Visit note: state railway, overhaul works

The works handle brake units, wheel discs and axle boxes with hoists, and people get hurt. They want a floor-mounted six-axis handling robot that works behind a fence. They buy by open tender, so every figure will be checked at acceptance. With other users of the same kind, we should plan for 200 robots a year.

What they need:
- 280 kg, gripper included, with its centre 300 mm ahead of the tool face, held for as long as they like anywhere in the working range.
- 3.2 m reach, from the middle of the base to the wrist centre.
- Stations stand all round it: 180° either way from straight ahead.
- At least 90°/s on the three main axes and 130°/s on the three wrist axes.
- Repeatability of ±0.1 mm.
- With the power off, the full load must stay up.
- The foot, with its sockets, stands on an existing pad of 1.0 by 0.75 m.
- The hall crane lifts 2,000 kg, and the robot goes in as one piece.
- Supply is three-phase 400 V. The air carries brake dust and oil mist: IP54 for the body, IP65 for the wrist.
- Their grippers exist already: eleven M10 screws and one 10 mm dowel, evenly spaced on a 140 mm circle, with a 50 mm central spigot. They need compressed air and 24 V signals at the forearm.
- Their own fitters do the repairs. A damaged cable must be replaceable alone, on site.

We are a robot builder with our own machining, assembly and test bays. Around us are sheet-metal and welding shops, foundries, forges, plastics moulders, gear cutters, turning shops, electronics assemblers and the usual suppliers of drives and bearings.

# The design

**What 280 kg asks of each joint**

I start at the tool. I allow 230 mm from the wrist centre to the tool face, so the load hangs 530 mm out: 280 × 9.81 × 0.53 = 1.46 kN m. With the wrist's own weight, axes 4 and 5 must each hold about 1.5 kN m.

For the reach I set the shoulder 400 mm ahead of the base axis and 885 mm up. The lower arm is 1,250 mm long. The forearm runs 1,610 mm to the wrist, offset 245 mm above the elbow.

With a plain serial elbow, the shoulder drive carries the whole moment. At full stretch the load sits 3.36 m from the shoulder, which is 9.2 kN m before the arm's own weight. The elbow drive would also ride on the arm: about 120 kg of motor and reducer, or another 1.5 kN m with the arm level.

A parallelogram splits that moment. Axis 3 stays at the shoulder and turns a 500 mm crank, and a rod tilts the forearm through an equal lever. Axis 2 now only lifts what hangs at the elbow. I estimate 361 kg of arm beyond it, so (280 + 361) × 9.81 × 1.25 = 7.9 kN m, and lower arm and rod bring it to about 9.6. Axis 3 bears the moment about the elbow: 280 × 9.81 × 2.16 = 5.9 kN m from the load, about 7.5 in all.

A gas balancer would relieve axis 2, but it is one more thing for the railway's fitters to charge and check. By my estimate the drive just holds the load without it, so I leave it out for now; the thin margin stays open.

**Six drives from three motor sizes**

Axes 1 to 3 share one motor of 47.8 N m, 100 peak and 4,000 rpm. At 236:1, axis 2 can turn at 4,000 / 236 × 6 = 102°/s, so the ratio could grow only to about 266 before it misses the 90°/s. At 90 % efficiency the motor gives 10.2 kN m and the reducer is rated at 9.8. Axis 3 has 201:1 and a 7.6 kN m reducer.

Axis 1 turns 155:1 through a spur stage and a hollow reducer. It needs torque only to accelerate. Load and arm come to roughly 6,000 kg m², so its 12.2 kN m peak reaches 2 rad/s in about a second.

Axes 4 and 5 have 14.3 N m motors at about 140:1, which gives 1.8 kN m each. Axis 6 has 112:1 and 780 N m, enough for a load centre 280 mm off its axis. All reducers are cycloidal, with main bearings of their own that carry the links.

**The folded parallelogram**

The crank may stand between 28.5° and 149.5° to the lower arm. At the tighter end the rod's lever is 500 × sin 28.5° = 239 mm, so 7.6 kN m puts 32 kN in the rod. The drive's 18.1 kN m peak makes it 76 kN. Pairs of tapered rollers carry the rod and elbow pivots, preloaded through shims.

The crank lies in the hollow foot of the lower arm. Its reducer alone would see the rod's force well outside its bearings, so a 6220 ball bearing between crank and arm supports the inner side. The rod's plane lies 16 mm beyond the middle of that bearing, which therefore takes about 84 kN in a hard stop, against a static rating of 93. The arm's weight comes on top: the full load has still to be summed, and a heavier bearing fitted if it exceeds that. Its outer ring slides in the arm, so it cannot fight the reducers' bearings along the axis.

**A wrist with one cheek**

A fork would have to pass outside motor 6. Motor and gear cover already span about 300 mm, before a second cheek is added. I hang the wrist on one cheek and let reducer 5 take the moment. Motor 5 lies across the forearm, parallel to the tilt axis, so plain spur gears with two idlers drive it. A motor along the forearm would need a bevel pair and its shimming.

**Turning 180° both ways**

A fixed stop has width and would cost some of the circle. A dog on the turret therefore meets a pawl on the base that swings 24° either way before a buffer stops it. The pawl is sized for the drive's peak torque. A runaway at full speed bends it, and then it is replaced. That it still stops those ½ × 6,000 × 2² = 12 kJ isn't shown; this must be worked out before release, and the pawl strengthened if need be.

**Iron, aluminium and plate**

At 200 a year, sand casting suits the large links. They are closed hollow shapes with bearing seats at odd places, and as weldments they would need many plates, long seams and stress relief. Base, turret, lower arm, crank, rod, elbow housing, sleeve and wrist body are ductile iron, with 3 mm left on the machined faces; the torque tube is turned from the same iron.

The forearm is A356 aluminium. In iron it would weigh over two and a half times as much, and at about a metre from the elbow each extra kilogram costs axis 3 some 10 N m that it can hardly spare. The bolts at both its ends bear on steel washers. Gears are hobbed from 16MnCr5 and case-hardened; highly loaded pins are turned from 42CrMo4. The flat covers and the brackets are laser-cut sheet.

At each bolted joint between links a pilot centres and a diamond pin clocks. Each axis has a pair of reamed holes, in which a two-pin gauge sets its zero.

**Fourteen lines through the middle**

Twelve motor and encoder cables, an air hose and a signal cable rise through a 92 mm bore in axis 1. Six of them go on through a 50 mm bore in axis 4. Eyes and grommets are slit and the clips open, so one made-up cable can be laid in sideways.

The two cables of motor 6 cross axis 5 in a free bow, 510 mm long between clips for the power cable. That cable is 10 mm thick and wants a radius of 75 mm in motion. I estimate 85 mm at the worst tilt, which a flex test must confirm.

**Putting it together**

Base, reducer 1 and turret go first. Crank and rod are joined on the bench, put into the lower arm's foot and hoisted with it between the turret's cheeks. Both shoulder reducers then slide in from outside, which is why the cheeks have open bores. Elbow housing, upper arm, wrist and forearm follow, then cables, grease and zeroing. Most grease plugs are on outer faces, and plain covers open the turret.

**Check against the visit note**

- Load: to be tested. With the arm level, axis 2 holds about 9.6 of 9.8 kN m; axis 3, with the forearm level, holds about 7.5 of 7.6. Both rest on estimated masses, which could use up so small a margin. The links must be weighed before release; an axis over its rating needs a larger reducer, or axis 2 the balancer.
- Reach: met, just over 3.22 m.
- Full circle: met, ±180°.
- Speeds: to be tested under load. The gearing gives 100°/s or more on the main axes and 145°/s or more at the wrist. Lifting the full load at full speed uses the motors' overload for about a second; the heating is to be tested.
- Repeatability: to be tested. There are no second encoders at the outputs; if the test fails, the main axes need them.
- Power off: met. Axis 2's 80 N m brake holds 80 × 236 = 18.9 kN m, twice its load, and each of the other brakes holds at least 1.4 times what its axis is rated to carry or has to hold.
- Pad: met, 0.85 by 0.62 m over the sockets.
- Mass: the rated figure is 1,550 kg. My sum of the links is nearer 1,700, so I plan the lift for that. Both are below 2,000; to be weighed. The works check every figure, so the rating must rise to 1,700 kg until a robot has been on the scales. The model below still carries 1,550 and can't be released with it.
- Supply: the motors are wound for 400 V. Their drives and the stop circuit go in a separate cabinet, which is still to be designed.
- Sealing: lip seals, O-rings and gaskets are in place; IP54 and IP65 are to be tested. No lip seals are drawn in the reducers of axes 1, 2, 3, 5 and 6, so these must be bought with them: for IP65 at the wrist, for IP54 elsewhere. The turret's shell is open at the rear, so the motor and plugs inside it rely on their own seals.
- Gripper face, air and signals: met, with eleven M10 threads and a 10 mm dowel hole on a 140 mm circle, a 50 mm bore, and an air coupling and a 24 V socket on the forearm.
- Single cable change: provided for, but to be tested. A cable's connector modules must pass the bores of axes 1 and 4 beside the other lines.

The weak spots are the two shoulder margins, the crank bearing, at nine tenths of its static rating before the arm's weight is added, and the sacrificial pawl. Axes 2 and 3 also cannot use their full ranges together, so the controller must guard the fold.

design.py (build123d, millimetres) builds the pieces and their assembly, and ends with product, the parts list, where each made piece names the folder of its shop programs. Its other words: bodies: what moves as one, the first standing still; joins: how the copies of a body hold; joints: a tree, each at 0 in the pose drawn; stops: copies that meet at the end of a range; loops: pins that close a linkage; couples: gears, screws, belts and cables; followers: pushed along until they touch; cables: drawn only; order: each copy with the way it comes from, and how far; show: about six seconds of the product at work; stands: false if it is held, hung or bolted down; mounted: what a wall, door or bench holds; pushed: stays until it is moved on; yearly: how many are made in a year; spec: the ratings, loads, sizes and flows of such a product; drives: what moves each axis; tools: tool points with their payload; tolerances: datums, sizes and fits that matter, by piece. Part 1 of 5:

FILE: design.py
"""Six-axis handling robot with a parallelogram elbow: 280 kg at 3.2 m."""

import math
from functools import cache
from typing import NamedTuple

from build123d import *


# ---------------------------------------------------------------- skeleton
SHOULDER_X, SHOULDER_Z = -400, 885  # axes 2 and 3; the robot faces -X
ARM_LENGTH = 1250  # shoulder to elbow, and the rod between its eyes
LEVER_LENGTH = 500  # the crank, and the elbow housing's lever
ELBOW_OFFSET = 245  # elbow to axis 4
FOREARM_LENGTH = 1610  # elbow to wrist centre, along axis 4
FLANGE_REACH = 230  # wrist centre to tool face
ROD_Y = -90  # the rod's plane
LEAN, PITCH = 31.5, 30  # lower arm back from upright; forearm up from level

SHOULDER = Pos(SHOULDER_X, 0, SHOULDER_Z)
ARM = SHOULDER * Rot(0, LEAN, 0)
CRANK = SHOULDER * Rot(0, PITCH, 0)
ELBOW = ARM * Pos(0, 0, ARM_LENGTH) * Rot(0, PITCH - LEAN, 0)
ROD = CRANK * Pos(LEVER_LENGTH, ROD_Y, 0) * Rot(0, LEAN - PITCH, 0)
AXIS_4 = ELBOW * Pos(0, 0, ELBOW_OFFSET)
FOREARM = AXIS_4 * Pos(-FOREARM_LENGTH, 0, 0)
WRIST = FOREARM * Rot(0, -PITCH, 0)

# ---------------------------------------------------------------- shop sizes
STOCK = 3  # on machined faces of castings
LEAD_IN = 1  # chamfer of every bore and spigot that fits
PILOT_PLAY, WIDE_PILOT_PLAY = 0.04, 0.16  # off a spigot's diameter: h7 in H7, and on large milled spigots
PRESS, BEARING_PRESS = 0.05, 0.03  # interference of a pin in H7, and of a bearing's ring
O_RING_CORD, O_RING_GROOVE = 3, (4, 2.3)  # width, depth: 23% squeeze, 77% fill
DRAFT = 2  # degrees, on pieces that are drawn from green sand
TOOLING_HOLE = 9  # a casting is screwed to the machine's table through these
POINT = 0.3  # a drill's point of 118 degrees is this share of its diameter long
PITCHES = {3: 0.5, 4: 0.7, 5: 0.8, 6: 1, 8: 1.25, 10: 1.5, 12: 1.75, 16: 2, 20: 2.5}
CLEARANCE = {3: 3.4, 4: 4.5, 5: 5.5, 6: 6.6, 8: 9, 10: 11, 12: 13.5, 16: 17.5}
HEADS = {4: 7, 5: 8.5, 6: 10, 8: 13, 10: 16, 12: 18, 16: 24}  # ISO 4762
COUNTERBORES = {6: 11, 8: 15, 10: 18, 12: 20, 16: 26}
PLUG_THREAD, PLUG_PITCH, PLUG_LENGTH = 10, 1, 8  # grease plugs, DIN 906 M10x1
DOWEL, LARGE_DOWEL = (6, 16), (10, 24)  # a pilot centres each bolted joint between the links, and a diamond pin clocks it
DIAMOND_PRESS = 0.02  # its shank is p6 in H7
DIAMOND_PLAY, DIAMOND_LAND, DIAMOND_WAIST = 0.05, 0.15, 0.7  # off the head's diameter; its lands and its width between them, as shares of that
CAPTIVE_WASHER = (20, 2)  # under the M10 heads that bear on the forearm's cheek
GAUGE_HOLE = (6, 8)  # each axis has a pair, which a two-pin gauge enters at the axis's zero
DIRECTIONS = {"+X": (1, 0, 0), "-X": (-1, 0, 0), "+Y": (0, 1, 0), "-Y": (0, -1, 0), "+Z": (0, 0, 1), "-Z": (0, 0, -1)}
SIDES = ("-Y", "+Y")


# ---------------------------------------------------------------- sketch helpers
def facing(way, x=0, y=0, z=0):
    """The plane through (x, y, z) that looks along `way`."""
    return Plane((x, y, z), x_dir=(0, 1, 0) if "X" in way else (1, 0, 0), z_dir=DIRECTIONS[way])


def flank(way, out, x=0, z=0, middle=0):
    """The plane that lies `out` from y = middle on the side `way`, and looks outward."""
    return facing(way, x, middle + out * DIRECTIONS[way][1], z)


def polar(radius, angle):
    return radius * math.cos(math.radians(angle)), radius * math.sin(math.radians(angle))


def ring(count, circle, start=0, skip=()):
    """Evenly spaced points on a bolt circle of that diameter."""
    return tuple(polar(circle / 2, start + 360 * k / count) for k in range(count) if k not in skip)


def corners(u, v):
    return (u, v), (-u, v), (-u, -v), (u, -v)


def mirrored(half):
    """A whole outline from its half on the +v side."""
    return [*half, *((p[0], -p[1], *p[2:]) for p in reversed(half))]


def outline(points, at=Plane.XY):
    """A face through the corners (u, v), or (u, v, radius) where they are rounded."""
    points = [p for k, p in enumerate(points) if math.dist(p[:2], points[k - 1][:2]) > 1e-6]
    spots = [Vector(*p[:2]) for p in points]
    ends, edges = [], []
    for k, here in enumerate(spots):
        radius = points[k][2] if len(points[k]) > 2 else 0
        back, on = (spots[k - 1] - here).normalized(), (spots[(k + 1) % len(spots)] - here).normalized()
        half = math.radians(back.get_angle(on)) / 2
        reach = radius / math.tan(half)
        ends.append((here + back * reach, here + (back + on).normalized() * (radius / math.sin(half) - radius) if radius else None, here + on * reach))
    for k, (start, crown, end) in enumerate(ends):
        if crown is not None:
            edges.append(Edge.make_three_point_arc(start, crown, end))
        if (ends[(k + 1) % len(ends)][0] - end).length > 1e-6:
            edges.append(Edge.make_line(end, ends[(k + 1) % len(ends)][0]))
    return Face(Wire(edges)).transform_shape(at.reverse_transform)


def rectangle(u0, u1, v0, v1, radius=0):
    return [(u0, v0, radius), (u1, v0, radius), (u1, v1, radius), (u0, v1, radius)]


def square(side, radius=0):
    return rectangle(-side / 2, side / 2, -side / 2, side / 2, radius)


def octagon(side, cut, radius=0):
    return mirrored([(side / 2, side / 2 - cut, radius), (side / 2 - cut, side / 2, radius), (cut - side / 2, side / 2, radius), (-side / 2, side / 2 - cut, radius)])


def oval(front, rear, half, power, at, middle=0):
    """A smooth ring from u = front to u = rear, widest at u = middle; power 2 is an ellipse, more is fuller."""
    points = []
    for k in range(25):
        c, s = polar(1, 15 * k)
        size = (abs(c) ** power + abs(s) ** power) ** (-1 / power)
        points.append(at.from_local_coords((middle + c * size * (rear - middle if c > 0 else middle - front), s * size * half)))
    halves = (points[:13], at.y_dir), (points[12:], -at.y_dir)
    return Face(Wire([Edge.make_spline(half, [way, -way], parameters=list(range(13))) for half, way in halves]))


def evenly(rows, count=20):
    """Rows at even steps of their first value, on curves that pass through the given ones without overshoot."""
    rates = [[(v - u) / (b[0] - a[0]) for u, v in zip(a, b)] for a, b in zip(rows, rows[1:])]
    slopes = [rates[0], *([2 * p * q / (p + q) if p * q > 0 else 0 for p, q in zip(a, b)] for a, b in zip(rates, rates[1:])), rates[-1]]
    out = []
    for step in range(count):
        place = rows[0][0] + (rows[-1][0] - rows[0][0]) * step / (count - 1)
        k = max(j for j, row in enumerate(rows[:-1]) if row[0] <= place)
        span = rows[k + 1][0] - rows[k][0]
        t = (place - rows[k][0]) / span
        weights = (1 + 2 * t) * (1 - t) ** 2, t * t * (3 - 2 * t), span * t * (1 - t) ** 2, span * t * t * (t - 1)
        out.append([sum(w * v for w, v in zip(weights, values)) for values in zip(rows[k], rows[k + 1], slopes[k], slopes[k + 1])])
    return out


def eased(solid, radius, edges=None):
    return solid.fillet(radius, solid.edges() if edges is None else edges) if radius else solid


def prism(points, at, depth, edge=0):
    """An outline drawn out along its plane's normal, with the rims of both ends rounded by `edge`."""
    solid = Solid.extrude(outline(points, at), at.z_dir * depth)
    rims = [e for e in solid.edges() if abs((e @ 1 - e @ 0).dot(at.z_dir)) < 1e-6]
    return eased(solid, edge, rims)


def slab(points, y0, y1, edge=0):
    """A side outline (x, z), from y0 to y1."""
    return prism(points, facing("-Y", y=max(y0, y1)), abs(y1 - y0), edge)


def drafted(points, half, edge):
    """A side outline (x, z) that narrows both ways from its parting at y = 0."""
    side = extrude(outline(points, facing("-Y")), half, dir=(0, 1, 0), taper=DRAFT, mode=Mode.PRIVATE).solid()
    side = eased(side, edge, side.faces().sort_by(Axis.Y)[-1].edges())
    return [side, side.mirror(Plane.XZ)]


def block(x0, x1, y0, y1, z0, z1, edge=0):
    (x0, x1), (y0, y1), (z0, z1) = sorted((x0, x1)), sorted((y0, y1)), sorted((z0, z1))
    return eased(Solid.make_box(x1 - x0, y1 - y0, z1 - z0, Plane((x0, y0, z0))), edge)


def half_section(points, at=Plane.XY):
    """Half a section through the normal of `at`, from corners (diameter, z) or (diameter, z, radius)."""
    return outline([(p[0] / 2, *p[1:]) for p in points], Plane(at.origin, x_dir=at.x_dir, z_dir=-at.y_dir))


def spun(points, at=Plane.XY):
    return Solid.revolve(half_section(points, at), 360, Axis(at.origin, at.z_dir))


def drum(d, z0, z1, at=Plane.XY, edge=0, bore=0):
    return spun([(bore, z0), (d, z0, edge), (d, z1, edge), (bore, z1)], at)


def radial(at, radius, angle, z=0):
    """The plane that looks away from the normal of `at`, at that radius and angle."""
    u, v = polar(1, angle)
    return Plane(at.from_local_coords((radius * u, radius * v, z)), x_dir=at.z_dir, z_dir=at.x_dir * u + at.y_dir * v)


def spots(at, points, lift=0):
    """A place on the plane for each point."""
    return [at.location * Pos(u, v, lift) for u, v in points]


# ---------------------------------------------------------------- machined features
class Seat(NamedTuple):
    """A round face, bore or spigot. `at` lies on its mouth; `stock` stands above that, and `cored` is open already."""

    name: str
    at: Plane
    d: float
    depth: float = 0
    cored: float = 0
    spigot: float = 0
    stock: float = 0
    fit: bool = False

    def solids(self):
        top, lead = self.stock + 0.5, LEAD_IN * self.fit
        outer = [(self.d, -self.depth), (self.d, top)]
        inner = [(self.spigot, top), (self.spigot, -self.depth)]
        if lead and self.spigot:
            inner = [(self.spigot - 2 * (lead + top), top), (self.spigot, -lead), inner[1]]
        elif lead:
            outer = [outer[0], (self.d, -lead), (self.d + 2 * (lead + top), top)]
        return [spun(outer + inner, self.at)]


class Pad(NamedTuple):
    """A flat that is faced over the rectangle u0..u1, v0..v1."""

    name: str
    at: Plane
    u0: float
    u1: float
    v0: float
    v1: float
    stock: float = STOCK

    def solids(self):
        return [prism(rectangle(*self[2:6], 10), self.at, self.stock + 0.5)]


class Holes(NamedTuple):
    """Like holes on one plane. With `pitch` they are tapped `depth` deep and drilled `drilled` deep; `sink` is a counterbore (d, depth)."""

    name: str
    at: Plane
    points: tuple
    d: float
    depth: float
    pitch: float = 0
    drilled: float = 0
    sink: tuple = (0, 0)
    reamed: bool = False
    above: float = 0.5

    @property
    def drill(self):
        """The drill's diameter, and how deep its full diameter goes."""
        if self.pitch:
            return round(self.d - self.pitch + 0.001, 1), self.drilled or self.depth + 3 * self.pitch
        return (self.d - 0.2, self.depth + 0.5) if self.reamed else (self.d, self.depth)

    def solids(self):
        (core, deep), (sink, sunk) = self.drill, self.sink
        steps = [(sink, self.above), (sink, -sunk), (self.d, -sunk)] if sink else [(self.d, self.above)]
        steps += [(self.d, -self.depth), (core, -self.depth)] if core != self.d else []
        hole = spun([(0, self.above), *steps, (core, -deep), (0, -deep - POINT * core)])
        return [hole.moved(place) for place in spots(self.at, self.points)]

    def threads(self):
        """Its threads, as a bought piece lists them."""
        ends = [(self.at.from_local_coords((*p, 0)), self.at.from_local_coords((*p, -self.depth))) for p in self.points]
        return [{"male": False, "d": self.d, "pitch": self.pitch, "from": a, "to": b} for a, b in ends if self.pitch]


class Notches(NamedTuple):
    """Round-ended notches from a bolt circle out through the rim."""

    name: str
    at: Plane
    circle: float
    angles: tuple
    width: float
    depth: float
    length: float = 20

    def solids(self):
        half, r = self.width / 2, self.circle / 2
        notch = prism([(r - half, -half, half), (r + self.length, -half), (r + self.length, half), (r - half, half, half)], Plane.XY.offset(-self.depth), self.depth + 1)
        return [notch.moved(self.at.location * Rot(0, 0, angle)) for angle in self.angles]


class Circlip(NamedTuple):
    """The groove of a retaining ring in a shaft or bore of diameter `seat`. `at` lies on the bearing's face and looks away from it; the ring reaches from `groove` to `rim`."""

    name: str
    at: Plane
    seat: float
    groove: float
    width: float
    rim: float
    thick: float

    def solids(self):
        return [spun(rectangle(self.groove, self.rim, 0, self.width), self.at)]


def faced(name, at, d, cored=0):
    return Seat(name, at, d, cored=cored, stock=STOCK)


def bored(name, at, d, depth, cored=None, fit=True):
    return Seat(name, at, d, depth, d - 2 * STOCK if cored is None else cored, fit=fit)


def tapped(name, at, points, size, depth, above=0.5):
    return Holes(name, at, points, size, depth, PITCHES[size], above=above)


def cleared(name, at, points, size, depth, sunk=0):
    return Holes(name, at, points, CLEARANCE[size], depth + 1, sink=(COUNTERBORES[size], sunk) if sunk else (0, 0))


def washered(name, at, points, depth, sunk):
    """Holes for M10 screws with captive washers."""
    return Holes(name, at, points, CLEARANCE[10], depth + 1, sink=(CAPTIVE_WASHER[0] + 1, sunk))


def plugged(at, points, depth, above=0.5):
    """Grease ways, tapped for screw plugs."""
    return Holes("plug holes", at, points, PLUG_THREAD, PLUG_LENGTH + 4, PLUG_PITCH, depth, above=above)


def dowelled(at, *places, dowel=DOWEL):
    """Holes for half a dowel, at those places on the plane's first axis."""
    return Holes("dowels", at, tuple((u, 0) for u in places), dowel[0], dowel[1] / 2 + 1, reamed=True)


def gauged(at):
    return Holes("gauge hole", at, ((0, 0),), *GAUGE_HOLE, reamed=True, above=2)


def radius_of(bolts):
    return math.hypot(*bolts[0])


def tooling(at, points, depth, above=0.5):
    return Holes("tooling holes", at, points, TOOLING_HOLE, depth, above=above)


def blend(builder, radius):
    """Rounds the edges where the last feature meets the casting."""
    fillet(builder.edges(Select.NEW), radius)


def machine(features):
    """Cuts the features from the part that is being built."""
    for feature in features:
        add(feature.solids(), mode=Mode.SUBTRACT, clean=False)


def machined(casting, features):
    with BuildPart() as piece:
        add(casting)
        machine(features)
    return piece.part


# ---------------------------------------------------------------- servo motors, bought
class Motor(NamedTuple):
    """Shaft along +Z from the flange's face; the sockets are on the -Y side."""

    side: float
    pilot: float
    circle: float
    screw: int
    thread: float  # depth of the seat's tapped holes
    flange: float
    body: float
    cap: tuple  # side, length
    shaft: tuple  # diameter, shoulder, end
    stator: tuple  # bore, outside, length over the winding heads
    plug: int  # thread of the power socket
    torque: float  # N m that it holds for good at standstill and low speed: 15 kPa on the rotor's skin
    peak: float
    top_speed: int
    kg: float

    @property
    def holes(self):
        return ring(4, self.circle, 45)


LARGE_MOTOR = Motor(180, 114.3, 200, 12, 20, 18, 268, (100, 45), (35, 8, 79), (118, 168, 164), 40, 47.8, 100, 4000, 33)
MEDIUM_MOTOR = Motor(130, 110, 145, 8, 16, 12, 180, (88, 35), (22, 20, 65), (82, 120, 106), 23, 14.3, 36, 4500, 13)
SMALL_MOTOR = Motor(100, 95, 115, 6, 12, 10, 170, (74, 38), (22, 8, 45), (63, 92, 102), 23, 7.96, 20, 4500, 7)
TORQUE_CONSTANT = 1.35  # N m an ampere, of all three windings: 82 V at 1000 rpm
MOTOR_PILOT = 3  # how far a motor's pilot stands out
ENCODER_PLUG = 17


def motor_seat(motor, at, depth):
    """The bore and the blind tapped holes that take a motor."""
    screws = tapped("motor screws", at, motor.holes, motor.screw, motor.thread)
    return [bored("motor pilot", at, motor.pilot, depth), screws._replace(drilled=motor.thread + 3)]


# ---------------------------------------------------------------- gear stages
class Gear(NamedTuple):
    """Teeth from z = 0 to `width`; the hub goes on to `length`."""

    module: float
    teeth: int
    width: float
    bore: float
    length: float = 0
    hub: float = 0

    @property
    def radius(self):
        return self.module * self.teeth / 2

    @property
    def tip(self):
        return self.module * (self.teeth + 2)


PINION_1, CENTRE_GEAR_1 = Gear(3, 30, 34, 35, 72, 56), Gear(3, 80, 30, 124)
PINION_45, CENTRE_GEAR_4 = Gear(2.5, 22, 22, 22, 46, 36), Gear(2.5, 64, 20, 74)
IDLER, WHEEL_5 = Gear(2.5, 33, 20, 52), Gear(2.5, 66, 20, 22, 46, 36)
PINION_6, WHEEL_6 = Gear(2, 24, 22, 22, 38, 36), Gear(2, 48, 20, 22, 38, 36)

# ---------------------------------------------------------------- base
PLATE_FRONT, PLATE_REAR, PLATE_HALF, PLATE_CORNER = -342, 368, 310, 105
FOOT_HEIGHT, PLATE_TOP, BASE_TOP, DECK_UNDER = 7, 40, 240, 188
BASE_DRUM = [(0, 20), (650, 20), (650, PLATE_TOP + 0.5), (598, PLATE_TOP + 3, 24), (588, 140, 330), (512, 232, 20), (490, 234), (490, BASE_TOP + STOCK), (0, BASE_TOP + STOCK)]
BASE_ROOM = [(0, -5), (540, -5), (540, 135, 200), (490, DECK_UNDER, 20), (0, DECK_UNDER)]
BOX_REAR, BOX_HALF, BOX_BOTTOM, BOX_TOP = 464, 241, 15, 210
BOX_PLAN = mirrored([(100, 195), (326, 195, 20), (365, BOX_HALF, 20), (BOX_REAR + STOCK, BOX_HALF)])
BOX_ROOM = mirrored([(100, 150), (330, 178, 10), (375, BOX_HALF - 26, 10), (BOX_REAR + 5, BOX_HALF - 26)])
BOX_FACE = facing("+X", BOX_REAR, 0, (BOX_BOTTOM + BOX_TOP) / 2)
BOX_SCREWS = tuple((u, v * 86) for u in (-228, -76, 76, 228) for v in (-1, 1))
HATCH_HALF, HATCH_TOP = 150, 210  # the battery hatch on the far side
HATCH_FACE = facing("+Y", 0, 300, 126)
HATCH_SCREWS = corners(130, 66)
HATCH_WINDOW = rectangle(-112, 112, -54, 54, 15)
HATCH_DEPTH, HATCH_WALL = 70, 8  # a closed pocket, whose one lead leaves through a gland
GLAND_SEAT, GLAND_THREAD = Plane(HATCH_FACE.location * Pos(-22, 0, -HATCH_DEPTH)), (12, 1.5)
SOCKET_U = (-85, 85)  # the motors' socket, and the encoders'
BULKHEAD_DROP = 10  # the cutter's holder passes under the stop's boss
BULKHEAD, BULKHEAD_THICK = Plane(BOX_FACE.location * Pos(0, -BULKHEAD_DROP, -160)), 16  # with its two cable frames it shuts the terminals in
FRAME, FRAME_SCREWS, FRAME_CUT_OUT = (147, 58, 17), corners(65, 16), (56, 18)  # split cable entry frames of size 24
FRAME_HOLES = tuple((u + du, dv) for u in SOCKET_U for du, dv in FRAME_SCREWS)
ANCHORS = ((-303, 192), (-236, 268), (222, 274), (318, 274))  # M24, and mirrored
ANCHOR_DOWELS = ((-274, 234), (270, 250))
STOP_X, STOP_TOP = 412, 220  # pivot of the swinging stop
STOP_WALL = [(347, BOX_TOP - 10), (444, BOX_TOP - 10), (414, 260, 8), (347, 260, 4)]  # backs the pawl over its whole height
STOP_RIB = [(300, BOX_TOP - 10), (360, BOX_TOP - 10), (360, 238), (300, 238, 6)]  # the turret's dog passes over it
STOP_WALLS, STOP_RIBS = (52, 80), (66, 76)
STOP_PIN = (25, 20, 36, 6)  # a low-headed shoulder screw: shoulder, thread, head, height of the head
STOP_SOCKET, STOP_THREAD = 16, 25  # how deep its shoulder and its thread go into the base
ZERO_MARK_1 = [(-250, 236), (-278, 233, 4), (-278, 206), (-292, 170), (-250, 170)]

# the hollow reducer of axis 1
CARRIER_1_Z, CARRIER_1, CASE_1, CASE_1_TOP = 232, 360, 456, 370
CARRIER_1_BOLTS = ring(12, 280, 15)
CASE_1_BOLTS = ring(24, 428, 7.5, skip=(4, 5, 6, 7))  # motor 1 stands on the gap
TUBE_1, TUBE_1_BORE = 105, 92
DRAIN_BEARING, DRAIN_Z, DRAIN_MOUTH, DRAIN_WELL = -97, 222, 268, 146  # grease runs along a groove under the carrier to a well, and through a cross hole to the plug
BASE_PLUG = Plane((*polar(DRAIN_MOUTH, DRAIN_BEARING), DRAIN_Z), z_dir=(*polar(1, DRAIN_BEARING), 0))

BASE_FEATURES = [
    *[Pad("feet", facing("-Z"), x0, x1, y0, y1) for x0, x1 in ((-355, -175), (175, 385)) for y0, y1 in ((-325, -140), (140, 325))],
    faced("top", facing("+Z", z=BASE_TOP), 510, CARRIER_1 - 2 * STOCK),
    bored("carrier seat", facing("+Z", z=BASE_TOP), CARRIER_1, BASE_TOP - CARRIER_1_Z),
    Seat("carrier face", facing("+Z", z=CARRIER_1_Z), CARRIER_1 - 2, cored=TUBE_1 - 2 * STOCK, stock=STOCK),
    bored("cable tube seat", facing("+Z", z=CARRIER_1_Z), TUBE_1, CARRIER_1_Z - DECK_UNDER + 1),
    tapped("carrier bolts", facing("+Z", z=CARRIER_1_Z), CARRIER_1_BOLTS, 16, 28),
    dowelled(facing("+Z", z=CARRIER_1_Z), radius_of(CARRIER_1_BOLTS), dowel=LARGE_DOWEL),
    gauged(facing("-X", ZERO_MARK_1[2][0], 0, 218)),
    faced("stop seat", facing("+Z", STOP_X, 0, STOP_TOP), 62),
    tapped("stop pin", facing("+Z", STOP_X, 0, STOP_TOP), ((0, 0),), STOP_PIN[1], STOP_SOCKET + STOP_THREAD + 4)._replace(sink=(STOP_PIN[0], STOP_SOCKET)),
    Holes("anchor holes", facing("+Z", z=PLATE_TOP), tuple(mirrored(ANCHORS)), 25, PLATE_TOP + 1, sink=(46, 3), above=4),
    Holes("dowel holes", facing("+Z", z=PLATE_TOP), tuple(mirrored(ANCHOR_DOWELS)), 20, PLATE_TOP + 1, sink=(36, 3), reamed=True, above=4),
    Pad("connector face", BOX_FACE, -BOX_HALF - 8, BOX_HALF + 8, -106, 106),
    Pad("cable frame face", BULKHEAD, -164, 164, -34, 34),
    tapped("cable frame screws", BULKHEAD, FRAME_HOLES, 5, 10),
    Pad("battery lid face", HATCH_FACE, -HATCH_HALF - 8, HATCH_HALF + 8, -92, 83),
    tapped("connector plate screws", BOX_FACE, BOX_SCREWS, 6, 14),
    tapped("battery lid screws", HATCH_FACE, HATCH_SCREWS, 6, 14),
    Holes("gland thread", GLAND_SEAT, ((0, 0),), GLAND_THREAD[0], HATCH_WALL + 4, GLAND_THREAD[1], above=1),
    Pad("drain groove", facing("+Z", z=CARRIER_1_Z - 3), -20, 2, -DRAIN_WELL - 4, -62, stock=STOCK + 3),
    Holes("drain well", facing("+Z", z=CARRIER_1_Z), (polar(DRAIN_WELL, DRAIN_BEARING),), 12, CARRIER_1_Z - DRAIN_Z + 5),
    plugged(BASE_PLUG, ((0, 0),), DRAIN_MOUTH - DRAIN_WELL - 3),
    tooling(facing("+Z", z=PLATE_TOP), ((-162, -290), (162, -290), (-322, 90), (-322, -90), (164, 292)), PLATE_TOP, above=8),
]


@cache
def base_casting():
    plate = mirrored([(PLATE_FRONT, PLATE_HALF, PLATE_CORNER), (PLATE_REAR, PLATE_HALF, 12)])
    with BuildPart() as base:
        add(prism(plate, facing("+Z", z=FOOT_HEIGHT), PLATE_TOP - FOOT_HEIGHT, edge=3))
        add(spun(BASE_DRUM) & block(PLATE_FRONT, PLATE_REAR, 2 - PLATE_HALF, HATCH_FACE.origin.Y + 1, 0, 300))
        for side in (-1, 1):  # feet
            add(prism([(PLATE_FRONT + 4, side * 153), (-190, side * 153), (-190, side * (PLATE_HALF - 4)), (PLATE_FRONT + 4, side * (PLATE_HALF - 4), PLATE_CORNER - 4)], facing("+Z", z=-STOCK), 15))
            add(block(190, PLATE_REAR - 20, side * 200, side * (PLATE_HALF - 4), -STOCK, 12))
        add(prism(BOX_PLAN, facing("+Z", z=BOX_BOTTOM), BOX_TOP - BOX_BOTTOM, edge=3))
        add(prism(rectangle(-HATCH_HALF, HATCH_HALF, 25, HATCH_TOP, 8), facing("-Y", y=HATCH_FACE.origin.Y + STOCK), 160))
        add([slab(STOP_WALL, side * STOP_WALLS[0], side * STOP_WALLS[1], edge=3) for side in (-1, 1)])
        blend(base, 6)
        add(drum(26, -40, 0, BASE_PLUG, edge=3))
        add([slab(STOP_RIB, side * STOP_RIBS[0], side * STOP_RIBS[1], edge=3) for side in (-1, 1)])
        add(slab(ZERO_MARK_1, -16, 16, edge=3))
        add(spun(BASE_ROOM), mode=Mode.SUBTRACT)
        add(prism(BOX_ROOM, facing("+Z", z=BOX_BOTTOM + 24), BOX_TOP - BOX_BOTTOM - 48) - prism(square(500), BULKHEAD.offset(STOCK), -STOCK - BULKHEAD_THICK), mode=Mode.SUBTRACT)
        add([prism(rectangle(u - FRAME_CUT_OUT[0], u + FRAME_CUT_OUT[0], -FRAME_CUT_OUT[1], FRAME_CUT_OUT[1], 4), BULKHEAD.offset(10), -30) for u in SOCKET_U], mode=Mode.SUBTRACT)
        add(prism(rectangle(-122, 122, -66, 64, 20), HATCH_FACE.offset(-10), 10 - HATCH_DEPTH - HATCH_WALL))
        add(prism(HATCH_WINDOW, HATCH_FACE.offset(5), -5 - HATCH_DEPTH, edge=3), mode=Mode.SUBTRACT)
        add(drum(56, 156, STOP_TOP + STOCK, facing("+Z", STOP_X)))
        blend(base, 6)
        add([drum(CARRIER_1 - 2 * STOCK, CARRIER_1_Z + STOCK, 260), drum(TUBE_1 - 2 * STOCK, 150, 250)], mode=Mode.SUBTRACT)
    return base.part


def make_base():
    return machined(base_casting(), BASE_FEATURES)


# ---------------------------------------------------------------- turret
SKIRT, SKIRT_Z, FLOOR_Z, LIP_Z, TURRET_WALL = 548, 296, 405, 597, 20
TUB = [(335, -278, 278, 278, 2), (385, -303, 288, 284, 2), (455, -335, 296, 297, 2.2), (525, -385, 292, 298, 2.3), (LIP_Z, -440, 280, 298, 2.5), (655, -480, 272, 298, 2.9), (715, -515, 265, 298, 3.3)]  # z, front, rear, half width, fullness
TUB_FLAT = 291
REAR_OPENING = [(-100, 730), (10, 690), (85, 600), (135, 475, 30), (400, 455), (400, 730)]
DECK = [(-520, 575), (-320, 578, 100), (-240, 628), (-240, 720), (-520, 720)]
SADDLE = [(-600, LIP_Z), (-325, LIP_Z, 110), (-262, 655, 10), (-238, 655), (-238, 630), (100, 630), (100, 800), (-600, 800)]
SADDLE_COVE = 60  # radius by which it runs into the far cheek
CHEEK_ROOM = [(-345, 655, 60), (-190, 505, 20), (200, 505), (0, 900), (-280, 1080), (-280, 1000), (-180, 900), (-205, 760, 120)]
NOSE = [(-640, 690, 4), (-640, 668, 4), (-330, 574), (-330, 700), (-520, 760), (-570, 690, 20)]  # carries the buffer of axis 2
NOSE_Y = (178, 230)
NOSE_PAD = facing("+Z", -614, sum(NOSE_Y) / 2, 690)
LEAN_BACK, OVERRUN = 60, 2.5  # the lower arm's range back from upright; so many degrees further it meets its buffer
HEEL_PLACE = SHOULDER * Rot(0, LEAN_BACK + OVERRUN, 0)
HEEL = [(-68, 190), (-68, 270, 4), (-36, 270, 20), (100, 190)]  # on the far drum, behind the arm's block: carries the rear buffer of axis 2
HEEL_PAD = Plane(HEEL_PLACE * facing("-X", HEEL[0][0], sum(NOSE_Y) / 2, 244).location)
CRANK_POST, CRANK_PAD = 56, facing("+Z", 22, -151, 520)  # under the crank's near ear: its buffer keeps the crank off the harness
BUFFER_PADS = (NOSE_PAD, HEEL_PAD, CRANK_PAD)
CHIN = [(-560, 684, 4), (-560, 660, 4), (-440, 660), (-440, 720), (-500, 720), (-520, 684)]
CHIN_BOSS = Plane((-535, -280, 706), z_dir=(*polar(1, 205), -0.15))
LUG_IN, LUG_OUT, LUG_Y, LUG_Z = 148, 244, 308, (396, 444)  # for transport pockets
LUG_HOLES = tuple((x, 0) for x in (-224, -164, 164, 224))
FRONT_WINDOW = [(-105, 440, 24), (105, 440, 24), (105, 490, 25), (40, 522, 60), (-40, 522, 60), (-105, 490, 25)]
COVER = [(-128, 490, 22), (104, 490, 8), (92, 575, 16), (-60, 622, 40), (-142, 612, 45)]
COVER_WINDOW = [(-104, 512, 15), (76, 512, 10), (70, 560, 12), (-62, 598, 30), (-114, 592, 25)]
FAR_COVER_WINDOW = rectangle(-90, 10, 516, 576, 25)  # smaller, for the wall behind it carries the torque of axis 2
COVER_SCREWS = ((-116, 501), (92, 501), (82, 568), (-62, 610), (-128, 560))
GLAND_COVER = [(-184, 716, 22), (-44, 686, 22), (-44, 766, 22), (-164, 796, 22)]
GLAND_WINDOW = [(-152, 720, 24), (-70, 708, 24), (-70, 762, 24), (-144, 776, 24)]
GLAND_COVER_SCREWS = ((-163, 750), (-56, 732))
CLAMP_PAD = (-52, 662, 34)  # x, z, half pitch of its holes
DOG, DOG_Z = [(-255, 20), (-322, 20), (-335, 13)], (242, 286)  # meets the swinging stop; half of its plan
GAUGE_2_ANGLE, GAUGE_3_RISE = 10, 36
ZERO_BOSS_3 = facing("-X", SHOULDER_X - 216, -224, SHOULDER_Z + GAUGE_3_RISE)
ZERO_BLOCK_FACE = facing("-Y", SHOULDER_X - 20, -240, 1098)


class Shoulder(NamedTuple):
    """One cheek of the turret with its drive. Places are measured outward from the middle plane."""

    way: str
    inside: float
    outside: float
    inner_outline: list
    outer_outline: list
    drum: float
    hub_y: float  # the link's face round the carrier
    carrier_y: float
    carrier: float
    carrier_bolts: tuple
    case: float
    flange: float
    flange_y: float
    case_bolts: tuple
    plate_y: float
    plate: tuple  # heights of the motor plate: room under it, dish, ring, motor pad

    def at(self, out):
        return flank(self.way, out, SHOULDER_X, SHOULDER_Z)

    @property
    def register(self):
        """The bore in the reducer's case that centres the motor plate."""
        return self.carrier + 22


SHOULDER_2 = Shoulder(
    "+Y", 180, 295,
    [(-540, 690), (-270, 500), (148, 440), (106, 615), (26, 706), (-29, 796), (-250, 1036), (-540, 850)],
    [(-480, 690), (-142, 483), (128, 483), (97, 610), (20, 700), (-35, 790), (-256, 1030), (-480, 850)],
    452, 145, 140, 318, ring(16, 254, 11.25), 382, 432, 268, ring(20, 406, 9), 294, (3, 26, 34, 32),
)
SHOULDER_3 = Shoulder(
    "-Y", 212, 305,
    [(-520, 700), (-270, 470), (148, 440), (106, 615), (26, 706), (-29, 796), (-280, 960), (-520, 850)],
    [(-462, 700), (-200, 483), (128, 483), (97, 610), (20, 700), (-35, 790), (-280, 950), (-462, 850)],
    400, 193, 180, 268, ring(16, 206, 11.25), 330, 380, 286, ring(20, 354, 9), 312, (19, 35, 44, 60),
)
SHOULDERS = (SHOULDER_2, SHOULDER_3)
PLATE_SUNK = 6  # a motor plate's rim enters the drum this far
REGISTER_DEPTH = 5  # and its spigot the reducer's case

# the drive of axis 1
MOTOR_1_BEARING, MOTOR_1_Z, GEAR_1_Z = 90, 481, 402
MOTOR_1_SEAT = facing("+Z", *polar(PINION_1.radius + CENTRE_GEAR_1.radius, MOTOR_1_BEARING), MOTOR_1_Z)
GEAR_ROOM_1, GEAR_ROOM_1_TOP, GEAR_BOX_1_TOP = 270, 438, 462
SEAL_1 = (TUBE_1, 130, 12)
TURRET_PLUGS = plugged(facing("+Z", z=GEAR_BOX_1_TOP), ((-70, -80), (70, -80)), 26)
DRUM_PLUG_ANGLE = 118  # it leads through a hole in the reducer's case, which is bedded in sealant, to the ring gear


def drum_plug(side):
    u, v = polar(1, DRUM_PLUG_ANGLE)
    return Plane(side.at(side.flange_y - 45).origin + Vector(u, 0, v) * (side.drum / 2 + 7), z_dir=(u, 0, v))


def on_flank(way, points):
    """Side points (x, z) on the plane of that side."""
    return tuple((x, -z * DIRECTIONS[way][1]) for x, z in points)


def shoulder_bore(side):
    way, mouth, floor = side.way, side.at(side.plate_y + PLATE_SUNK), side.at(side.flange_y)
    return [
        faced("drum face", mouth, side.drum + 24, side.flange - 2 * STOCK),
        bored("motor plate seat", mouth, side.flange, side.plate_y + PLATE_SUNK - side.flange_y),
        faced("reducer face", floor, side.flange - 2, side.case - 2 * STOCK),
        bored("reducer seat", floor, side.case, side.flange_y - side.inside + 3),
        tapped("reducer bolts", floor, side.case_bolts, 12, 28),
        tapped("transport lugs", flank(way, LUG_Y, z=sum(LUG_Z) / 2), LUG_HOLES, 12, 26),
        tapped("cover screws", flank(way, side.outside), on_flank(way, COVER_SCREWS + GLAND_COVER_SCREWS), 5, 10),
        tapped("cable clamp pad", flank(way, side.outside + 10, *CLAMP_PAD[:2]), ((-CLAMP_PAD[2], 0), (CLAMP_PAD[2], 0)), 8, 14),
        dowelled(floor, radius_of(side.case_bolts), dowel=LARGE_DOWEL),
        plugged(drum_plug(side), ((0, 0),), (side.drum - side.case) / 2 + 9),
    ]


TURRET_FEATURES = [
    bored("reducer seat", facing("-Z", z=SKIRT_Z), CASE_1, CASE_1_TOP - SKIRT_Z),
    faced("reducer face", facing("-Z", z=CASE_1_TOP), CASE_1 - 2, GEAR_ROOM_1),
    Pad("motor face", MOTOR_1_SEAT, -94, 94, -94, 94),
    *motor_seat(LARGE_MOTOR, MOTOR_1_SEAT, 94),
    faced("seal face", facing("+Z", z=GEAR_BOX_1_TOP), SEAL_1[1] + 14, TUBE_1 + 8),
    bored("seal seat", facing("+Z", z=GEAR_BOX_1_TOP), SEAL_1[1], SEAL_1[2], TUBE_1 + 8),
    Holes("reducer bolts", facing("+Z", z=FLOOR_Z), CASE_1_BOLTS, CLEARANCE[12], FLOOR_Z - CASE_1_TOP + 1, sink=(24, 2)),
    TURRET_PLUGS,
    *shoulder_bore(SHOULDER_2),
    *shoulder_bore(SHOULDER_3),
    *[tapped("buffer stud", pad, ((0, 0),), 10, 14) for pad in BUFFER_PADS],
    dowelled(facing("-Z", z=CASE_1_TOP), radius_of(CASE_1_BOLTS), dowel=LARGE_DOWEL),
    gauged(facing("-X", DOG[-1][0], 0, sum(DOG_Z) / 2)),
    gauged(radial(SHOULDER_2.at(0), SHOULDER_2.drum / 2, GAUGE_2_ANGLE, SHOULDER_2.inside + 16)),
    gauged(ZERO_BOSS_3),
    tapped("sling thread", ZERO_BLOCK_FACE, ((0, 0),), 8, 14),
    tooling(facing("-Z", z=SKIRT_Z), ring(16, 490, 11.25, skip=(6, 7, 8, 9, 11, 12)), FLOOR_Z - SKIRT_Z + 2),
]


def tub(inset=0):
    """The flaring body of the turret, or with an inset the room in it."""
    rows = [(FLOOR_Z, *TUB[1][1:]), *TUB[2:-1]] if inset else TUB
    return Solid.make_loft([oval(front + 1.3 * inset, rear - inset, half - 1.3 * inset, power, facing("+Z", z=z)).outer_wire() for z, front, rear, half, power in evenly(rows, 14)])


def saddle():
    """The gap between the cheeks."""
    near, far, (front, top) = -SHOULDER_3.inside - 2, SHOULDER_2.inside + 2, SADDLE[-1]
    return slab(SADDLE, -400, 400) & prism([(near, LIP_Z), (far, LIP_Z, SADDLE_COVE), (far, top), (near, top)], facing("+X", front), 700)


def cheek(side):
    out = DIRECTIONS[side.way][1]
    wires = [outline(points, facing("-Y", y=out * y)).outer_wire() for points, y in ((side.inner_outline, side.inside), (side.outer_outline, side.outside))]
    solid = Solid.make_loft(wires, ruled=True)
    return eased(solid, 10, [e for e in solid.edges() if abs(e.center().Y) > side.inside + 1])


def cheek_pocket(side):
    """Cores out the wedge between a drum and its cheek's front wall"""
    out = DIRECTIONS[side.way][1]
    within = block(SHOULDER_X - 62, -170, out * (side.inside + 16), out * (side.outside - 24), 530, SHOULDER_Z)
    return (cheek(side).translate((16, 0, 16)) & within) - spun([(0, 0), (side.case + 36, 0), (side.case + 36, side.flange_y - 40), (side.drum - 2, side.flange_y - 32), (side.drum - 2, 400), (0, 400)], side.at(0))


@cache
def turret_casting():
    with BuildPart() as turret:
        add(tub() & block(-500, 500, -TUB_FLAT, TUB_FLAT, 0, 900))
        add([slab(REAR_OPENING, -400, 400), saddle()], mode=Mode.SUBTRACT)
        add(spun([(0, SKIRT_Z), (SKIRT - 5, SKIRT_Z), (SKIRT, SKIRT_Z + 2.5), (SKIRT, 350), (0, 350)]))
        add([cheek(side) for side in SHOULDERS])
        add([block(end * LUG_IN, end * LUG_OUT, side * 90, side * LUG_Y, *LUG_Z, edge=4) for end, side in corners(1, 1)])
        blend(turret, 8)
        add(tub(TURRET_WALL) - slab(DECK, -400, 400), mode=Mode.SUBTRACT)
        add(slab(CHEEK_ROOM, TURRET_WALL + 2 - SHOULDER_3.outside, SHOULDER_2.outside - TURRET_WALL - 1, edge=8), mode=Mode.SUBTRACT)
        add([cheek_pocket(side) for side in SHOULDERS], mode=Mode.SUBTRACT)
        add([slab(NOSE, *NOSE_Y, edge=3), slab(HEEL, *NOSE_Y, edge=3).moved(HEEL_PLACE), slab(CHIN, -300, -255, edge=3), drum(46, -70, 0, CHIN_BOSS, edge=5)])
        add([block(SHOULDER_X - 45, SHOULDER_X + 5, -240, -214, 1070, SHOULDER_Z + SHOULDER_2.drum / 2, edge=4), drum(20, -26, 0, ZERO_BOSS_3, edge=3)])  # zero marks
        for side in SHOULDERS:
            face = side.plate_y + PLATE_SUNK + STOCK
            add(spun([(0, side.inside - 1), (side.drum - 5, side.inside - 1), (side.drum, side.inside + 1.5), (side.drum, face - 4), (side.drum - 8, face), (0, face)], side.at(0)))
            add([drum(30, -30, 0, drum_plug(side), edge=3), prism(rectangle(-48, 48, -14, 14, 13), flank(side.way, side.outside - 5, *CLAMP_PAD[:2]), 15, edge=2)])
            blend(turret, 4)
            bore, step = side.case - 2 * STOCK, side.flange_y + STOCK
            add(spun([(0, side.inside - 10), (bore, side.inside - 10), (bore, step), (side.flange - 2 * STOCK, step), (side.flange - 2 * STOCK, 340), (0, 340)], side.at(0)), mode=Mode.SUBTRACT)
        add([slab(COVER_WINDOW, -320, 0), slab(FAR_COVER_WINDOW, 0, 320), slab(GLAND_WINDOW, -320, 320)], mode=Mode.SUBTRACT)
        add(prism(FRONT_WINDOW, facing("+X", -450), 200), mode=Mode.SUBTRACT)
        blend(turret, 2.5)
        add(prism(rectangle(-325, -255, -60, 70, 30), facing("+Z", z=560), 120), mode=Mode.SUBTRACT)  # hand hole in the saddle
        blend(turret, 5)
        # gear box of axis 1
        add([spun([(0, FLOOR_Z - 10), (GEAR_ROOM_1 + 40, FLOOR_Z - 10), (GEAR_ROOM_1 + 40, GEAR_BOX_1_TOP - 6), (GEAR_ROOM_1 + 28, GEAR_BOX_1_TOP), (0, GEAR_BOX_1_TOP)]), drum(SEAL_1[1] + 10, FLOOR_Z, GEAR_BOX_1_TOP + STOCK), prism(square(186, 12), MOTOR_1_SEAT.offset(STOCK), -40), drum(144, FLOOR_Z - 10 - MOTOR_1_Z, -30, MOTOR_1_SEAT)])
        add(drum(CRANK_POST, FLOOR_Z - 10 - CRANK_PAD.origin.Z, 0, CRANK_PAD, edge=3))
        blend(turret, 4)
        add(drum(SKIRT - 1, 277, 305, bore=CASE_1 + 30) & prism([(0, 0), polar(400, 145), polar(400, 215)], Plane.XY, 400))
        add(eased(prism(mirrored(DOG), facing("+Z", z=DOG_Z[0]), DOG_Z[1] - DOG_Z[0]), 2))
        blend(turret, 5)
        add(spun([(0, 280), (CASE_1 - 2 * STOCK, 280), (CASE_1 - 2 * STOCK, CASE_1_TOP - STOCK), (GEAR_ROOM_1, CASE_1_TOP - STOCK), (GEAR_ROOM_1, GEAR_ROOM_1_TOP - 3), (GEAR_ROOM_1 - 6, GEAR_ROOM_1_TOP), (TUBE_1 + 8, GEAR_ROOM_1_TOP), (TUBE_1 + 8, GEAR_BOX_1_TOP + 8), (0, GEAR_BOX_1_TOP + 8)]), mode=Mode.SUBTRACT)
        add(drum(LARGE_MOTOR.pilot - 2 * STOCK, -97, 10, MOTOR_1_SEAT), mode=Mode.SUBTRACT)
    return turret.part


def make_turret():
    return machined(turret_casting(), TURRET_FEATURES)


# ---------------------------------------------------------------- shoulder motor plates
PLATE_BAND = 22


def between_bolts(bolts):
    """Four screws for the ring that covers a circle of bolts, each midway between two of them."""
    (u, v), count = bolts[0], len(bolts)
    return ring(4, 2 * radius_of(bolts), math.degrees(math.atan2(v, u)) + 180 / count)


def plate_plugs(side):
    return plugged(facing("+Z", z=side.plate[1]), ((0, 113), (0, -113)), 24)


def motor_plate_features(side):
    """Spigot and motor pilot are cut in one set-up, so the motor is centred on the reducer itself; the rim is clear of the turret."""
    room, _, _, pad = side.plate
    spigot_end, motor = facing("-Z", z=-REGISTER_DEPTH), facing("+Z", z=pad)
    return [
        faced("spigot end", spigot_end, side.register + 10, side.carrier + 4),
        Seat("joint face", spigot_end, side.flange + 10, REGISTER_DEPTH, spigot=side.register - PILOT_PLAY, fit=True),
        Seat("rim", facing("-Z"), side.flange + 42, PLATE_BAND + STOCK, spigot=side.flange - 1, fit=True),
        bored("motor pilot", facing("-Z", z=room), LARGE_MOTOR.pilot, pad - room + 1),
        Pad("motor face", motor, -100, 100, -100, 100),
        bored("motor pilot's mouth", motor, LARGE_MOTOR.pilot, 4, cored=LARGE_MOTOR.pilot),
        motor_seat(LARGE_MOTOR, motor, 0)[1],
        cleared("reducer bolts", facing("+Z", z=PLATE_BAND), side.case_bolts, 12, PLATE_BAND, sunk=12.5),
        tapped("cover screws", facing("+Z", z=PLATE_BAND), between_bolts(side.case_bolts), 4, 9),
        plate_plugs(side),
    ]


@cache
def motor_plate_casting(way):
    side = {side.way: side for side in SHOULDERS}[way]
    (room, dish, high, pad), rim, band = side.plate, side.flange + 2 * STOCK, side.flange - 54
    with BuildPart() as plate:
        spigot = [(side.carrier + 8, -REGISTER_DEPTH - STOCK), (side.register + 2 * STOCK, -REGISTER_DEPTH - STOCK), (side.register + 2 * STOCK + 1, -STOCK)]
        revolve(half_section([(0, room), (side.carrier + 6, room, 2), *spigot, (rim - 1, -STOCK), (rim + 1, room), (rim - 1, PLATE_BAND), (band, PLATE_BAND), (band - 2, high, 9), (band - 40, high, 14), (band - 62, dish, 14), (0, dish)]), Axis.Z)
        extrude(outline(square(192, 16), facing("+Z", z=20)), pad + STOCK - 20, dir=(0, 0, 1), taper=DRAFT)
        add(spun([(0, 0), (LARGE_MOTOR.pilot - 2 * STOCK - 1, 0), (LARGE_MOTOR.pilot - STOCK, 80), (0, 80)]), mode=Mode.SUBTRACT)
    return plate.part


def make_axis_2_motor_plate():
    return machined(motor_plate_casting(SHOULDER_2.way), motor_plate_features(SHOULDER_2))


def make_axis_3_motor_plate():
    return machined(motor_plate_casting(SHOULDER_3.way), motor_plate_features(SHOULDER_3))


# ---------------------------------------------------------------- pivots
class Pivot(NamedTuple):
    """An ear with its seal, tapered roller bearing and cap; places are measured from the link's middle plane."""

    face: float
    bearing: tuple  # bore, outside, width
    bearing_at: float
    seal: tuple  # shaft, outside, width
    seal_at: float
    inside: float
    cap: tuple  # diameter, thickness
    screw: int
    circle: float
    abutment: float  # bore of the shim ring and of the cap, which clears the bearing's cage


SHIM = 0.5  # picked in steps of 0.05 until the pair of bearings has its preload

ELBOW_PIVOT = Pivot(205, (80, 125, 29), 150, (95, 120, 12), 124, 116, (172, 15), 8, 156, 114)
ROD_PIVOT = Pivot(85, (45, 75, 20), 55, (58, 72, 8), 42, 37, (126, 10), 6, 113, 68)


def ear(pivot, way, x=0, z=0, middle=0):
    """What is machined in an ear."""
    mouth = flank(way, pivot.face, x, z, middle)
    step = pivot.seal_at + pivot.seal[2] + 2
    return [
        faced("cap face", mouth, pivot.cap[0] + 16, pivot.seal[0] + 4),
        bored("bearing seat", mouth, pivot.bearing[1], pivot.face - step, pivot.seal[0] + 4),
        bored("seal seat", flank(way, step, x, z, middle), pivot.seal[1], step - pivot.seal_at, pivot.seal[0] + 4),
        tapped("cap screws", mouth, ring(6, pivot.circle, 30), pivot.screw, 2.5 * pivot.screw),
    ]


# ---------------------------------------------------------------- lower arm
ARM_WALL, ARM_EDGE, FOOT, ARM_EAR = 12, 14, 410, 100
ARM_FRONT = [(-222, -40), (-231, 240), (-229, 490), (-220, 690), (-213, 790), (-202, 860), (-182, 940), (-152, 1050), (-97, 1274)]
ARM_REAR = [(99, 1236), (97, 1100), (102, 960), (93, 830), (72, 700), (56, 570), (56, 450), (72, 350), (104, 265), (158, 132)]
ARM_WIDTH = [(125, 380), (127, 500), (137, 610), (153, 720), (168, 850), (179, 980), (185, 1150)]  # half width, z
FORK_HALF, FORK_BOTTOM = 136, 935
HUB_LIP, HUB_WALL, HUB_FACE = 85, 98, SHOULDER_2.inside - 7
HUB_SKIRT = SHOULDER_2.case + 6  # the hub reaches round the reducer's case
FOOT_OPENING = [(-260, -128), (-120, -100, 20), (0, 0), (260, 138), (260, -260), (-260, -260)]
FOOT_CORNER = 20  # radius by which the opening runs into the hub
ARM_BEVEL = Plane((43, -126, 480), z_dir=(0.62, -0.75, -0.24))  # clears the crank
ARM_BEVEL_FLOOR, ARM_BEVEL_FILLET = 150, 12
ARM_ROOM = [(-300, -30), (-120, -30), (-120, 120), (300, 120), (300, 1130), (-300, 1130)]  # how far the box is hollow
ARM_WINDOW = (-90, 487, 78, 134)  # x, z, width, height
ARM_STOPS = ((-124, -52, -178, -118, 258, 294), (-158, -96, 118, 226, 214, 266))  # the near and the far block: from and to in x, y and z
BEARING_BOSS_IN = 85  # inner face of the boss round the crank's bearing
ARM_BRACKET_SCREWS = ((-112, 398), (-68, 398))
CRANK_BEARING, CRANK_BEARING_Y = (100, 180, 34), -123  # 6220; its outer ring slides in the arm, so it can't fight the reducers' bearings
BEARING_FACE = CRANK_BEARING[1] + 42
ARM_GREASE_WAY = polar(120, -45)  # goes on through the carrier of reducer 2
ARM_PLUG = plugged(facing("-Y", y=HUB_WALL), (ARM_GREASE_WAY,), SHOULDER_2.carrier_y - HUB_WALL + 1)


def carrier_seat(side, hub):
    """Where a shoulder reducer's carrier is bolted to its link."""
    mouth, floor = flank(side.way, side.hub_y), flank(side.way, side.carrier_y)
    return [
        faced("hub face", mouth, hub, side.carrier - 2 * STOCK),
        bored("carrier seat", mouth, side.carrier, side.hub_y - side.carrier_y),
        faced("carrier face", floor, side.carrier - 2, side.carrier - 130),
        tapped("carrier bolts", floor, side.carrier_bolts, 16, 32)._replace(drilled=35),
        dowelled(floor, radius_of(side.carrier_bolts), dowel=LARGE_DOWEL),
    ]


ARM_FEATURES = [
    *carrier_seat(SHOULDER_2, HUB_SKIRT - 2),
    gauged(radial(facing("+Y"), FOOT / 2 - 2, GAUGE_2_ANGLE, SHOULDER_2.carrier_y - 1)),
    faced("bearing face", facing("-Y", y=-128), BEARING_FACE + 8, CRANK_BEARING[1] - 12),
    bored("crank bearing seat", facing("-Y", y=-128), CRANK_BEARING[1], 128 - BEARING_BOSS_IN + 1, CRANK_BEARING[1] - 12),
    *[feature for way in SIDES for feature in ear(ELBOW_PIVOT, way, z=ARM_LENGTH)],
    tapped("bracket screws", facing("-Y", y=-128), ARM_BRACKET_SCREWS, 6, 12),
    ARM_PLUG,
]


def arm_body(inset=0):
    """The box section, or with an inset the room in it: its side outline cut by its front outline."""
    front = [Vector(x + inset, 0, z) for x, z in ARM_FRONT]
    rear = [Vector(x - inset, 0, z) for x, z in ARM_REAR]
    top, bottom = Vector(0, 0, ARM_LENGTH + ARM_EAR - inset), Vector(0, 0, inset - FOOT / 2)
    rim = [Edge.make_three_point_arc(front[-1], top, rear[0]), Edge.make_three_point_arc(rear[-1], bottom, front[0])]
    rim += [Edge.make_spline(front, [rim[1] % 1, rim[0] % 0]), Edge.make_spline(rear, [rim[0] % 1, rim[1] % 0])]
    side = Solid.extrude(Face(Wire(rim)).translate((0, -250, 0)), (0, 500, 0))
    edges, ends = [], []
    for sign in (-1, 1):
        points = [Vector(-300, sign * (half - inset), z) for half, z in ARM_WIDTH]
        ends.append((points[0] - Vector(0, 0, 700), points[-1] + Vector(0, 0, 300)))
        edges += [Edge.make_spline(points, [(0, 0, 1), (0, 0, 1)]), Edge.make_line(ends[-1][0], points[0]), Edge.make_line(points[-1], ends[-1][1])]
    edges += [Edge.make_line(*pair) for pair in zip(*ends)]
    solid = (side & Solid.extrude(Face(Wire(edges)), (600, 0, 0))).solid()
    return eased(solid, ARM_EDGE - inset / 2, [e for e in solid.edges() if abs(e.center().Y) > 100 and abs((e % 0.5).X) + abs(e.center().Z - ARM_LENGTH) > 0 and not (e.geom_type == GeomType.LINE and abs((e % 0.5).X) > 0.999)])


def fork(wall=0):
    """The gap between the elbow's ears."""
    half = FORK_HALF + wall
    return prism(rectangle(-half, half, FORK_BOTTOM - wall, 1600, half - 6), facing("+X", -300), 600)


def bevel(wall=0):
    """The recess that clears the crank, with the wall that lines it if one is given."""
    solid = (prism(square(1400), ARM_BEVEL.offset(-wall), 500) & block(-250, 300, -200, wall, ARM_BEVEL_FLOOR - wall, 520)).solid()
    return eased(solid, ARM_BEVEL_FILLET + wall, [e for e in solid.edges() if e.center().X < 299 and e.center().Y > -199 and e.center().Z < 519])


@cache
def lower_arm_casting():
    axis, pivot = facing("+Y"), ELBOW_PIVOT
    with BuildPart() as arm:
        add(arm_body())
        add(drum(FOOT - 4, 60, HUB_FACE, axis, edge=4))
        add(bevel(), mode=Mode.SUBTRACT)
        blend(arm, 8)
        add((arm_body(ARM_WALL) & slab(ARM_ROOM, -200, 200)) - [fork(ARM_WALL + 2), bevel(ARM_WALL)], mode=Mode.SUBTRACT)
        add(drum(SHOULDER_2.carrier, HUB_WALL - 10, SHOULDER_2.carrier_y, axis))
        add(drum(FOOT - 36, -105, HUB_WALL, axis, edge=8) - bevel(ARM_WALL), mode=Mode.SUBTRACT)
        add(slab(FOOT_OPENING, -170, HUB_LIP, edge=FOOT_CORNER), mode=Mode.SUBTRACT)
        blend(arm, 4)
        add([drum(SHOULDER_2.carrier - 130, HUB_WALL + 18, 220, axis, edge=10), drum(HUB_SKIRT, SHOULDER_2.hub_y + STOCK, 220, axis)], mode=Mode.SUBTRACT)
        add(spun([(0, BEARING_BOSS_IN), (220, BEARING_BOSS_IN, 6), (256, 106), (256, 124, 4), (BEARING_FACE, 124), (BEARING_FACE, 128 + STOCK), (0, 128 + STOCK)], facing("-Y")))
        add([drum(CRANK_BEARING[1] - 12, 80, 140, facing("-Y")), drum(SHOULDER_2.carrier - 2 * STOCK, SHOULDER_2.carrier_y + STOCK, 220, axis)], mode=Mode.SUBTRACT)
        add(fork(), mode=Mode.SUBTRACT)
        blend(arm, 8)
        for way in SIDES:
            at = flank(way, 0, z=ARM_LENGTH)
            add(spun([(0, pivot.inside), (150, pivot.inside, 4), (170, 150), (198, 180), (182, 192, 20), (180, pivot.face + STOCK), (0, pivot.face + STOCK)], at))
            blend(arm, 4)
            add(drum(pivot.seal[0] + 4, 100, 220, at), mode=Mode.SUBTRACT)
        add(drum(84, FORK_BOTTOM - 60, FORK_BOTTOM + 30, facing("+Z", -55)), mode=Mode.SUBTRACT)  # cable way
        blend(arm, 4)
        x, z, width, height = ARM_WINDOW
        add(slab(rectangle(x - 40, x + 40, 380, 450, 6), -128, -118))
        add(slab(rectangle(x - width / 2, x + width / 2, z - height / 2, z + height / 2, width / 2 - 1), -150, -100), mode=Mode.SUBTRACT)
        blend(arm, 1.5)
        add([block(*stop, edge=4) for stop in ARM_STOPS])
        blend(arm, 6)
    return arm.part


def make_lower_arm():
    return machined(lower_arm_casting(), ARM_FEATURES)


# ---------------------------------------------------------------- crank
CRANK_Y, CRANK_HUB, EAR = (-SHOULDER_3.hub_y, -138), 310, 136
CRANK_JOURNAL = CRANK_BEARING[2] + 10  # its length
CRANK_CIRCLIP = Circlip("circlip DIN 471 100x3", facing("+Y", y=CRANK_BEARING_Y + CRANK_BEARING[2]), CRANK_BEARING[0], 96.5, 3.15, 114.5, 3)
CRANK_WEB = [(0, -140), (LEVER_LENGTH, -62), (LEVER_LENGTH, 62), (0, 140)]
CRANK_PLAN = [(-10, -196), (300, -196, 100), (420, ROD_Y - ROD_PIVOT.face + 4, 100), (600, ROD_Y - ROD_PIVOT.face + 4), (600, ROD_Y - ROD_PIVOT.inside - 2), (400, ROD_Y - ROD_PIVOT.inside - 2, 100), (300, -154, 100), (-10, -154)]
CRANK_BRIDGE = [(272, -140, 10), (402, -140, 10), (402, 6, 10), (272, 6, 20)]  # the web's outline trims its underside
CRANK_BRIDGE_ROOT = 25  # radius by which it runs into the web
CRANK_WINDOW = [(294, -66, 10), (380, -53, 10), (380, -16, 10), (294, -16, 10)]
CRANK_INNER_EAR = [(276, -88, 10), (LEVER_LENGTH, -60), (LEVER_LENGTH, 60), (276, 2, 10)]

CRANK_FEATURES = [
    *carrier_seat(SHOULDER_3, CRANK_HUB + 30),
    gauged(facing("-X", -math.sqrt(CRANK_HUB**2 / 4 - GAUGE_3_RISE**2), -170, GAUGE_3_RISE))._replace(name="slanting gauge hole"),
    faced("journal end", facing("+Y", y=CRANK_BEARING_Y + CRANK_JOURNAL), CRANK_BEARING[0] + 10, 60),
    Seat("journal", facing("+Y", y=CRANK_BEARING_Y + CRANK_JOURNAL), CRANK_BEARING[0] + 42, CRANK_JOURNAL, spigot=CRANK_BEARING[0] + BEARING_PRESS, fit=True),
    CRANK_CIRCLIP,
    *[feature for way in SIDES for feature in ear(ROD_PIVOT, way, LEVER_LENGTH, middle=ROD_Y)],
    tooling(facing("+Y", y=CRANK_Y[1]), ring(6, 290, 60, skip=(5,)), CRANK_Y[1] - CRANK_Y[0] + STOCK + 1),
]


def rod_ears(x):
    """The two bosses that carry a rod pivot."""
    return [drum(EAR, ROD_PIVOT.inside, ROD_PIVOT.face + STOCK, flank(way, 0, x, middle=ROD_Y), edge=3) for way in SIDES]


@cache
def crank_casting():
    axis, recess, floor = facing("+Y"), SHOULDER_3.carrier - 2 * STOCK, -SHOULDER_3.carrier_y - STOCK
    with BuildPart() as crank:
        add(prism(CRANK_PLAN, facing("+Z", z=-200), 400))
        add(slab(CRANK_BRIDGE, -168, -20))
        blend(crank, CRANK_BRIDGE_ROOT)
        add(slab(CRANK_WEB, -220, 0), mode=Mode.INTERSECT)
        add(drum(CRANK_HUB, CRANK_Y[0] - STOCK, CRANK_Y[1], axis, edge=4))
        add([drum(CRANK_BEARING[0] + 14, CRANK_Y[1] - 5, CRANK_BEARING_Y - STOCK + 6, axis), drum(CRANK_BEARING[0] + 2 * STOCK, CRANK_Y[1], CRANK_BEARING_Y + CRANK_JOURNAL + STOCK, axis)])
        add([slab(CRANK_INNER_EAR, ROD_Y + ROD_PIVOT.inside + 2, ROD_Y + ROD_PIVOT.face - 4, edge=4), *rod_ears(LEVER_LENGTH)])
        add(spun([(0, -220), (recess, -220), (recess, floor), (SHOULDER_3.carrier - 130, floor), (SHOULDER_3.carrier - 130, -160, 10), (60, -160, 10), (60, -70), (0, -70)], axis), mode=Mode.SUBTRACT)
        add(drum(ROD_PIVOT.seal[0] + 4, -200, 20, facing("+Y", LEVER_LENGTH)), mode=Mode.SUBTRACT)
        add(slab(CRANK_WINDOW, -220, 0), mode=Mode.SUBTRACT)
        blend(crank, 5)
    return crank.part


def make_crank():
    return machined(crank_casting(), CRANK_FEATURES)


# ---------------------------------------------------------------- rod
ROD_EYE, ROD_EYE_HALF, ROD_PIN = 124, 32, ROD_PIVOT.bearing[0]
ROD_OUTLINE = [(48, -30), (172, 215), (216, 480, 600), (210, 720, 600), (152, 945), (55, 1266), (-48, 1230), (44, 838, 400), (72, 600, 900), (62, 372, 300), (-50, 25)]
ROD_BELLY = [(62, 375), (176, 207), (222, 400, 500), (222, 760, 600), (163, 948), (62, 783)]
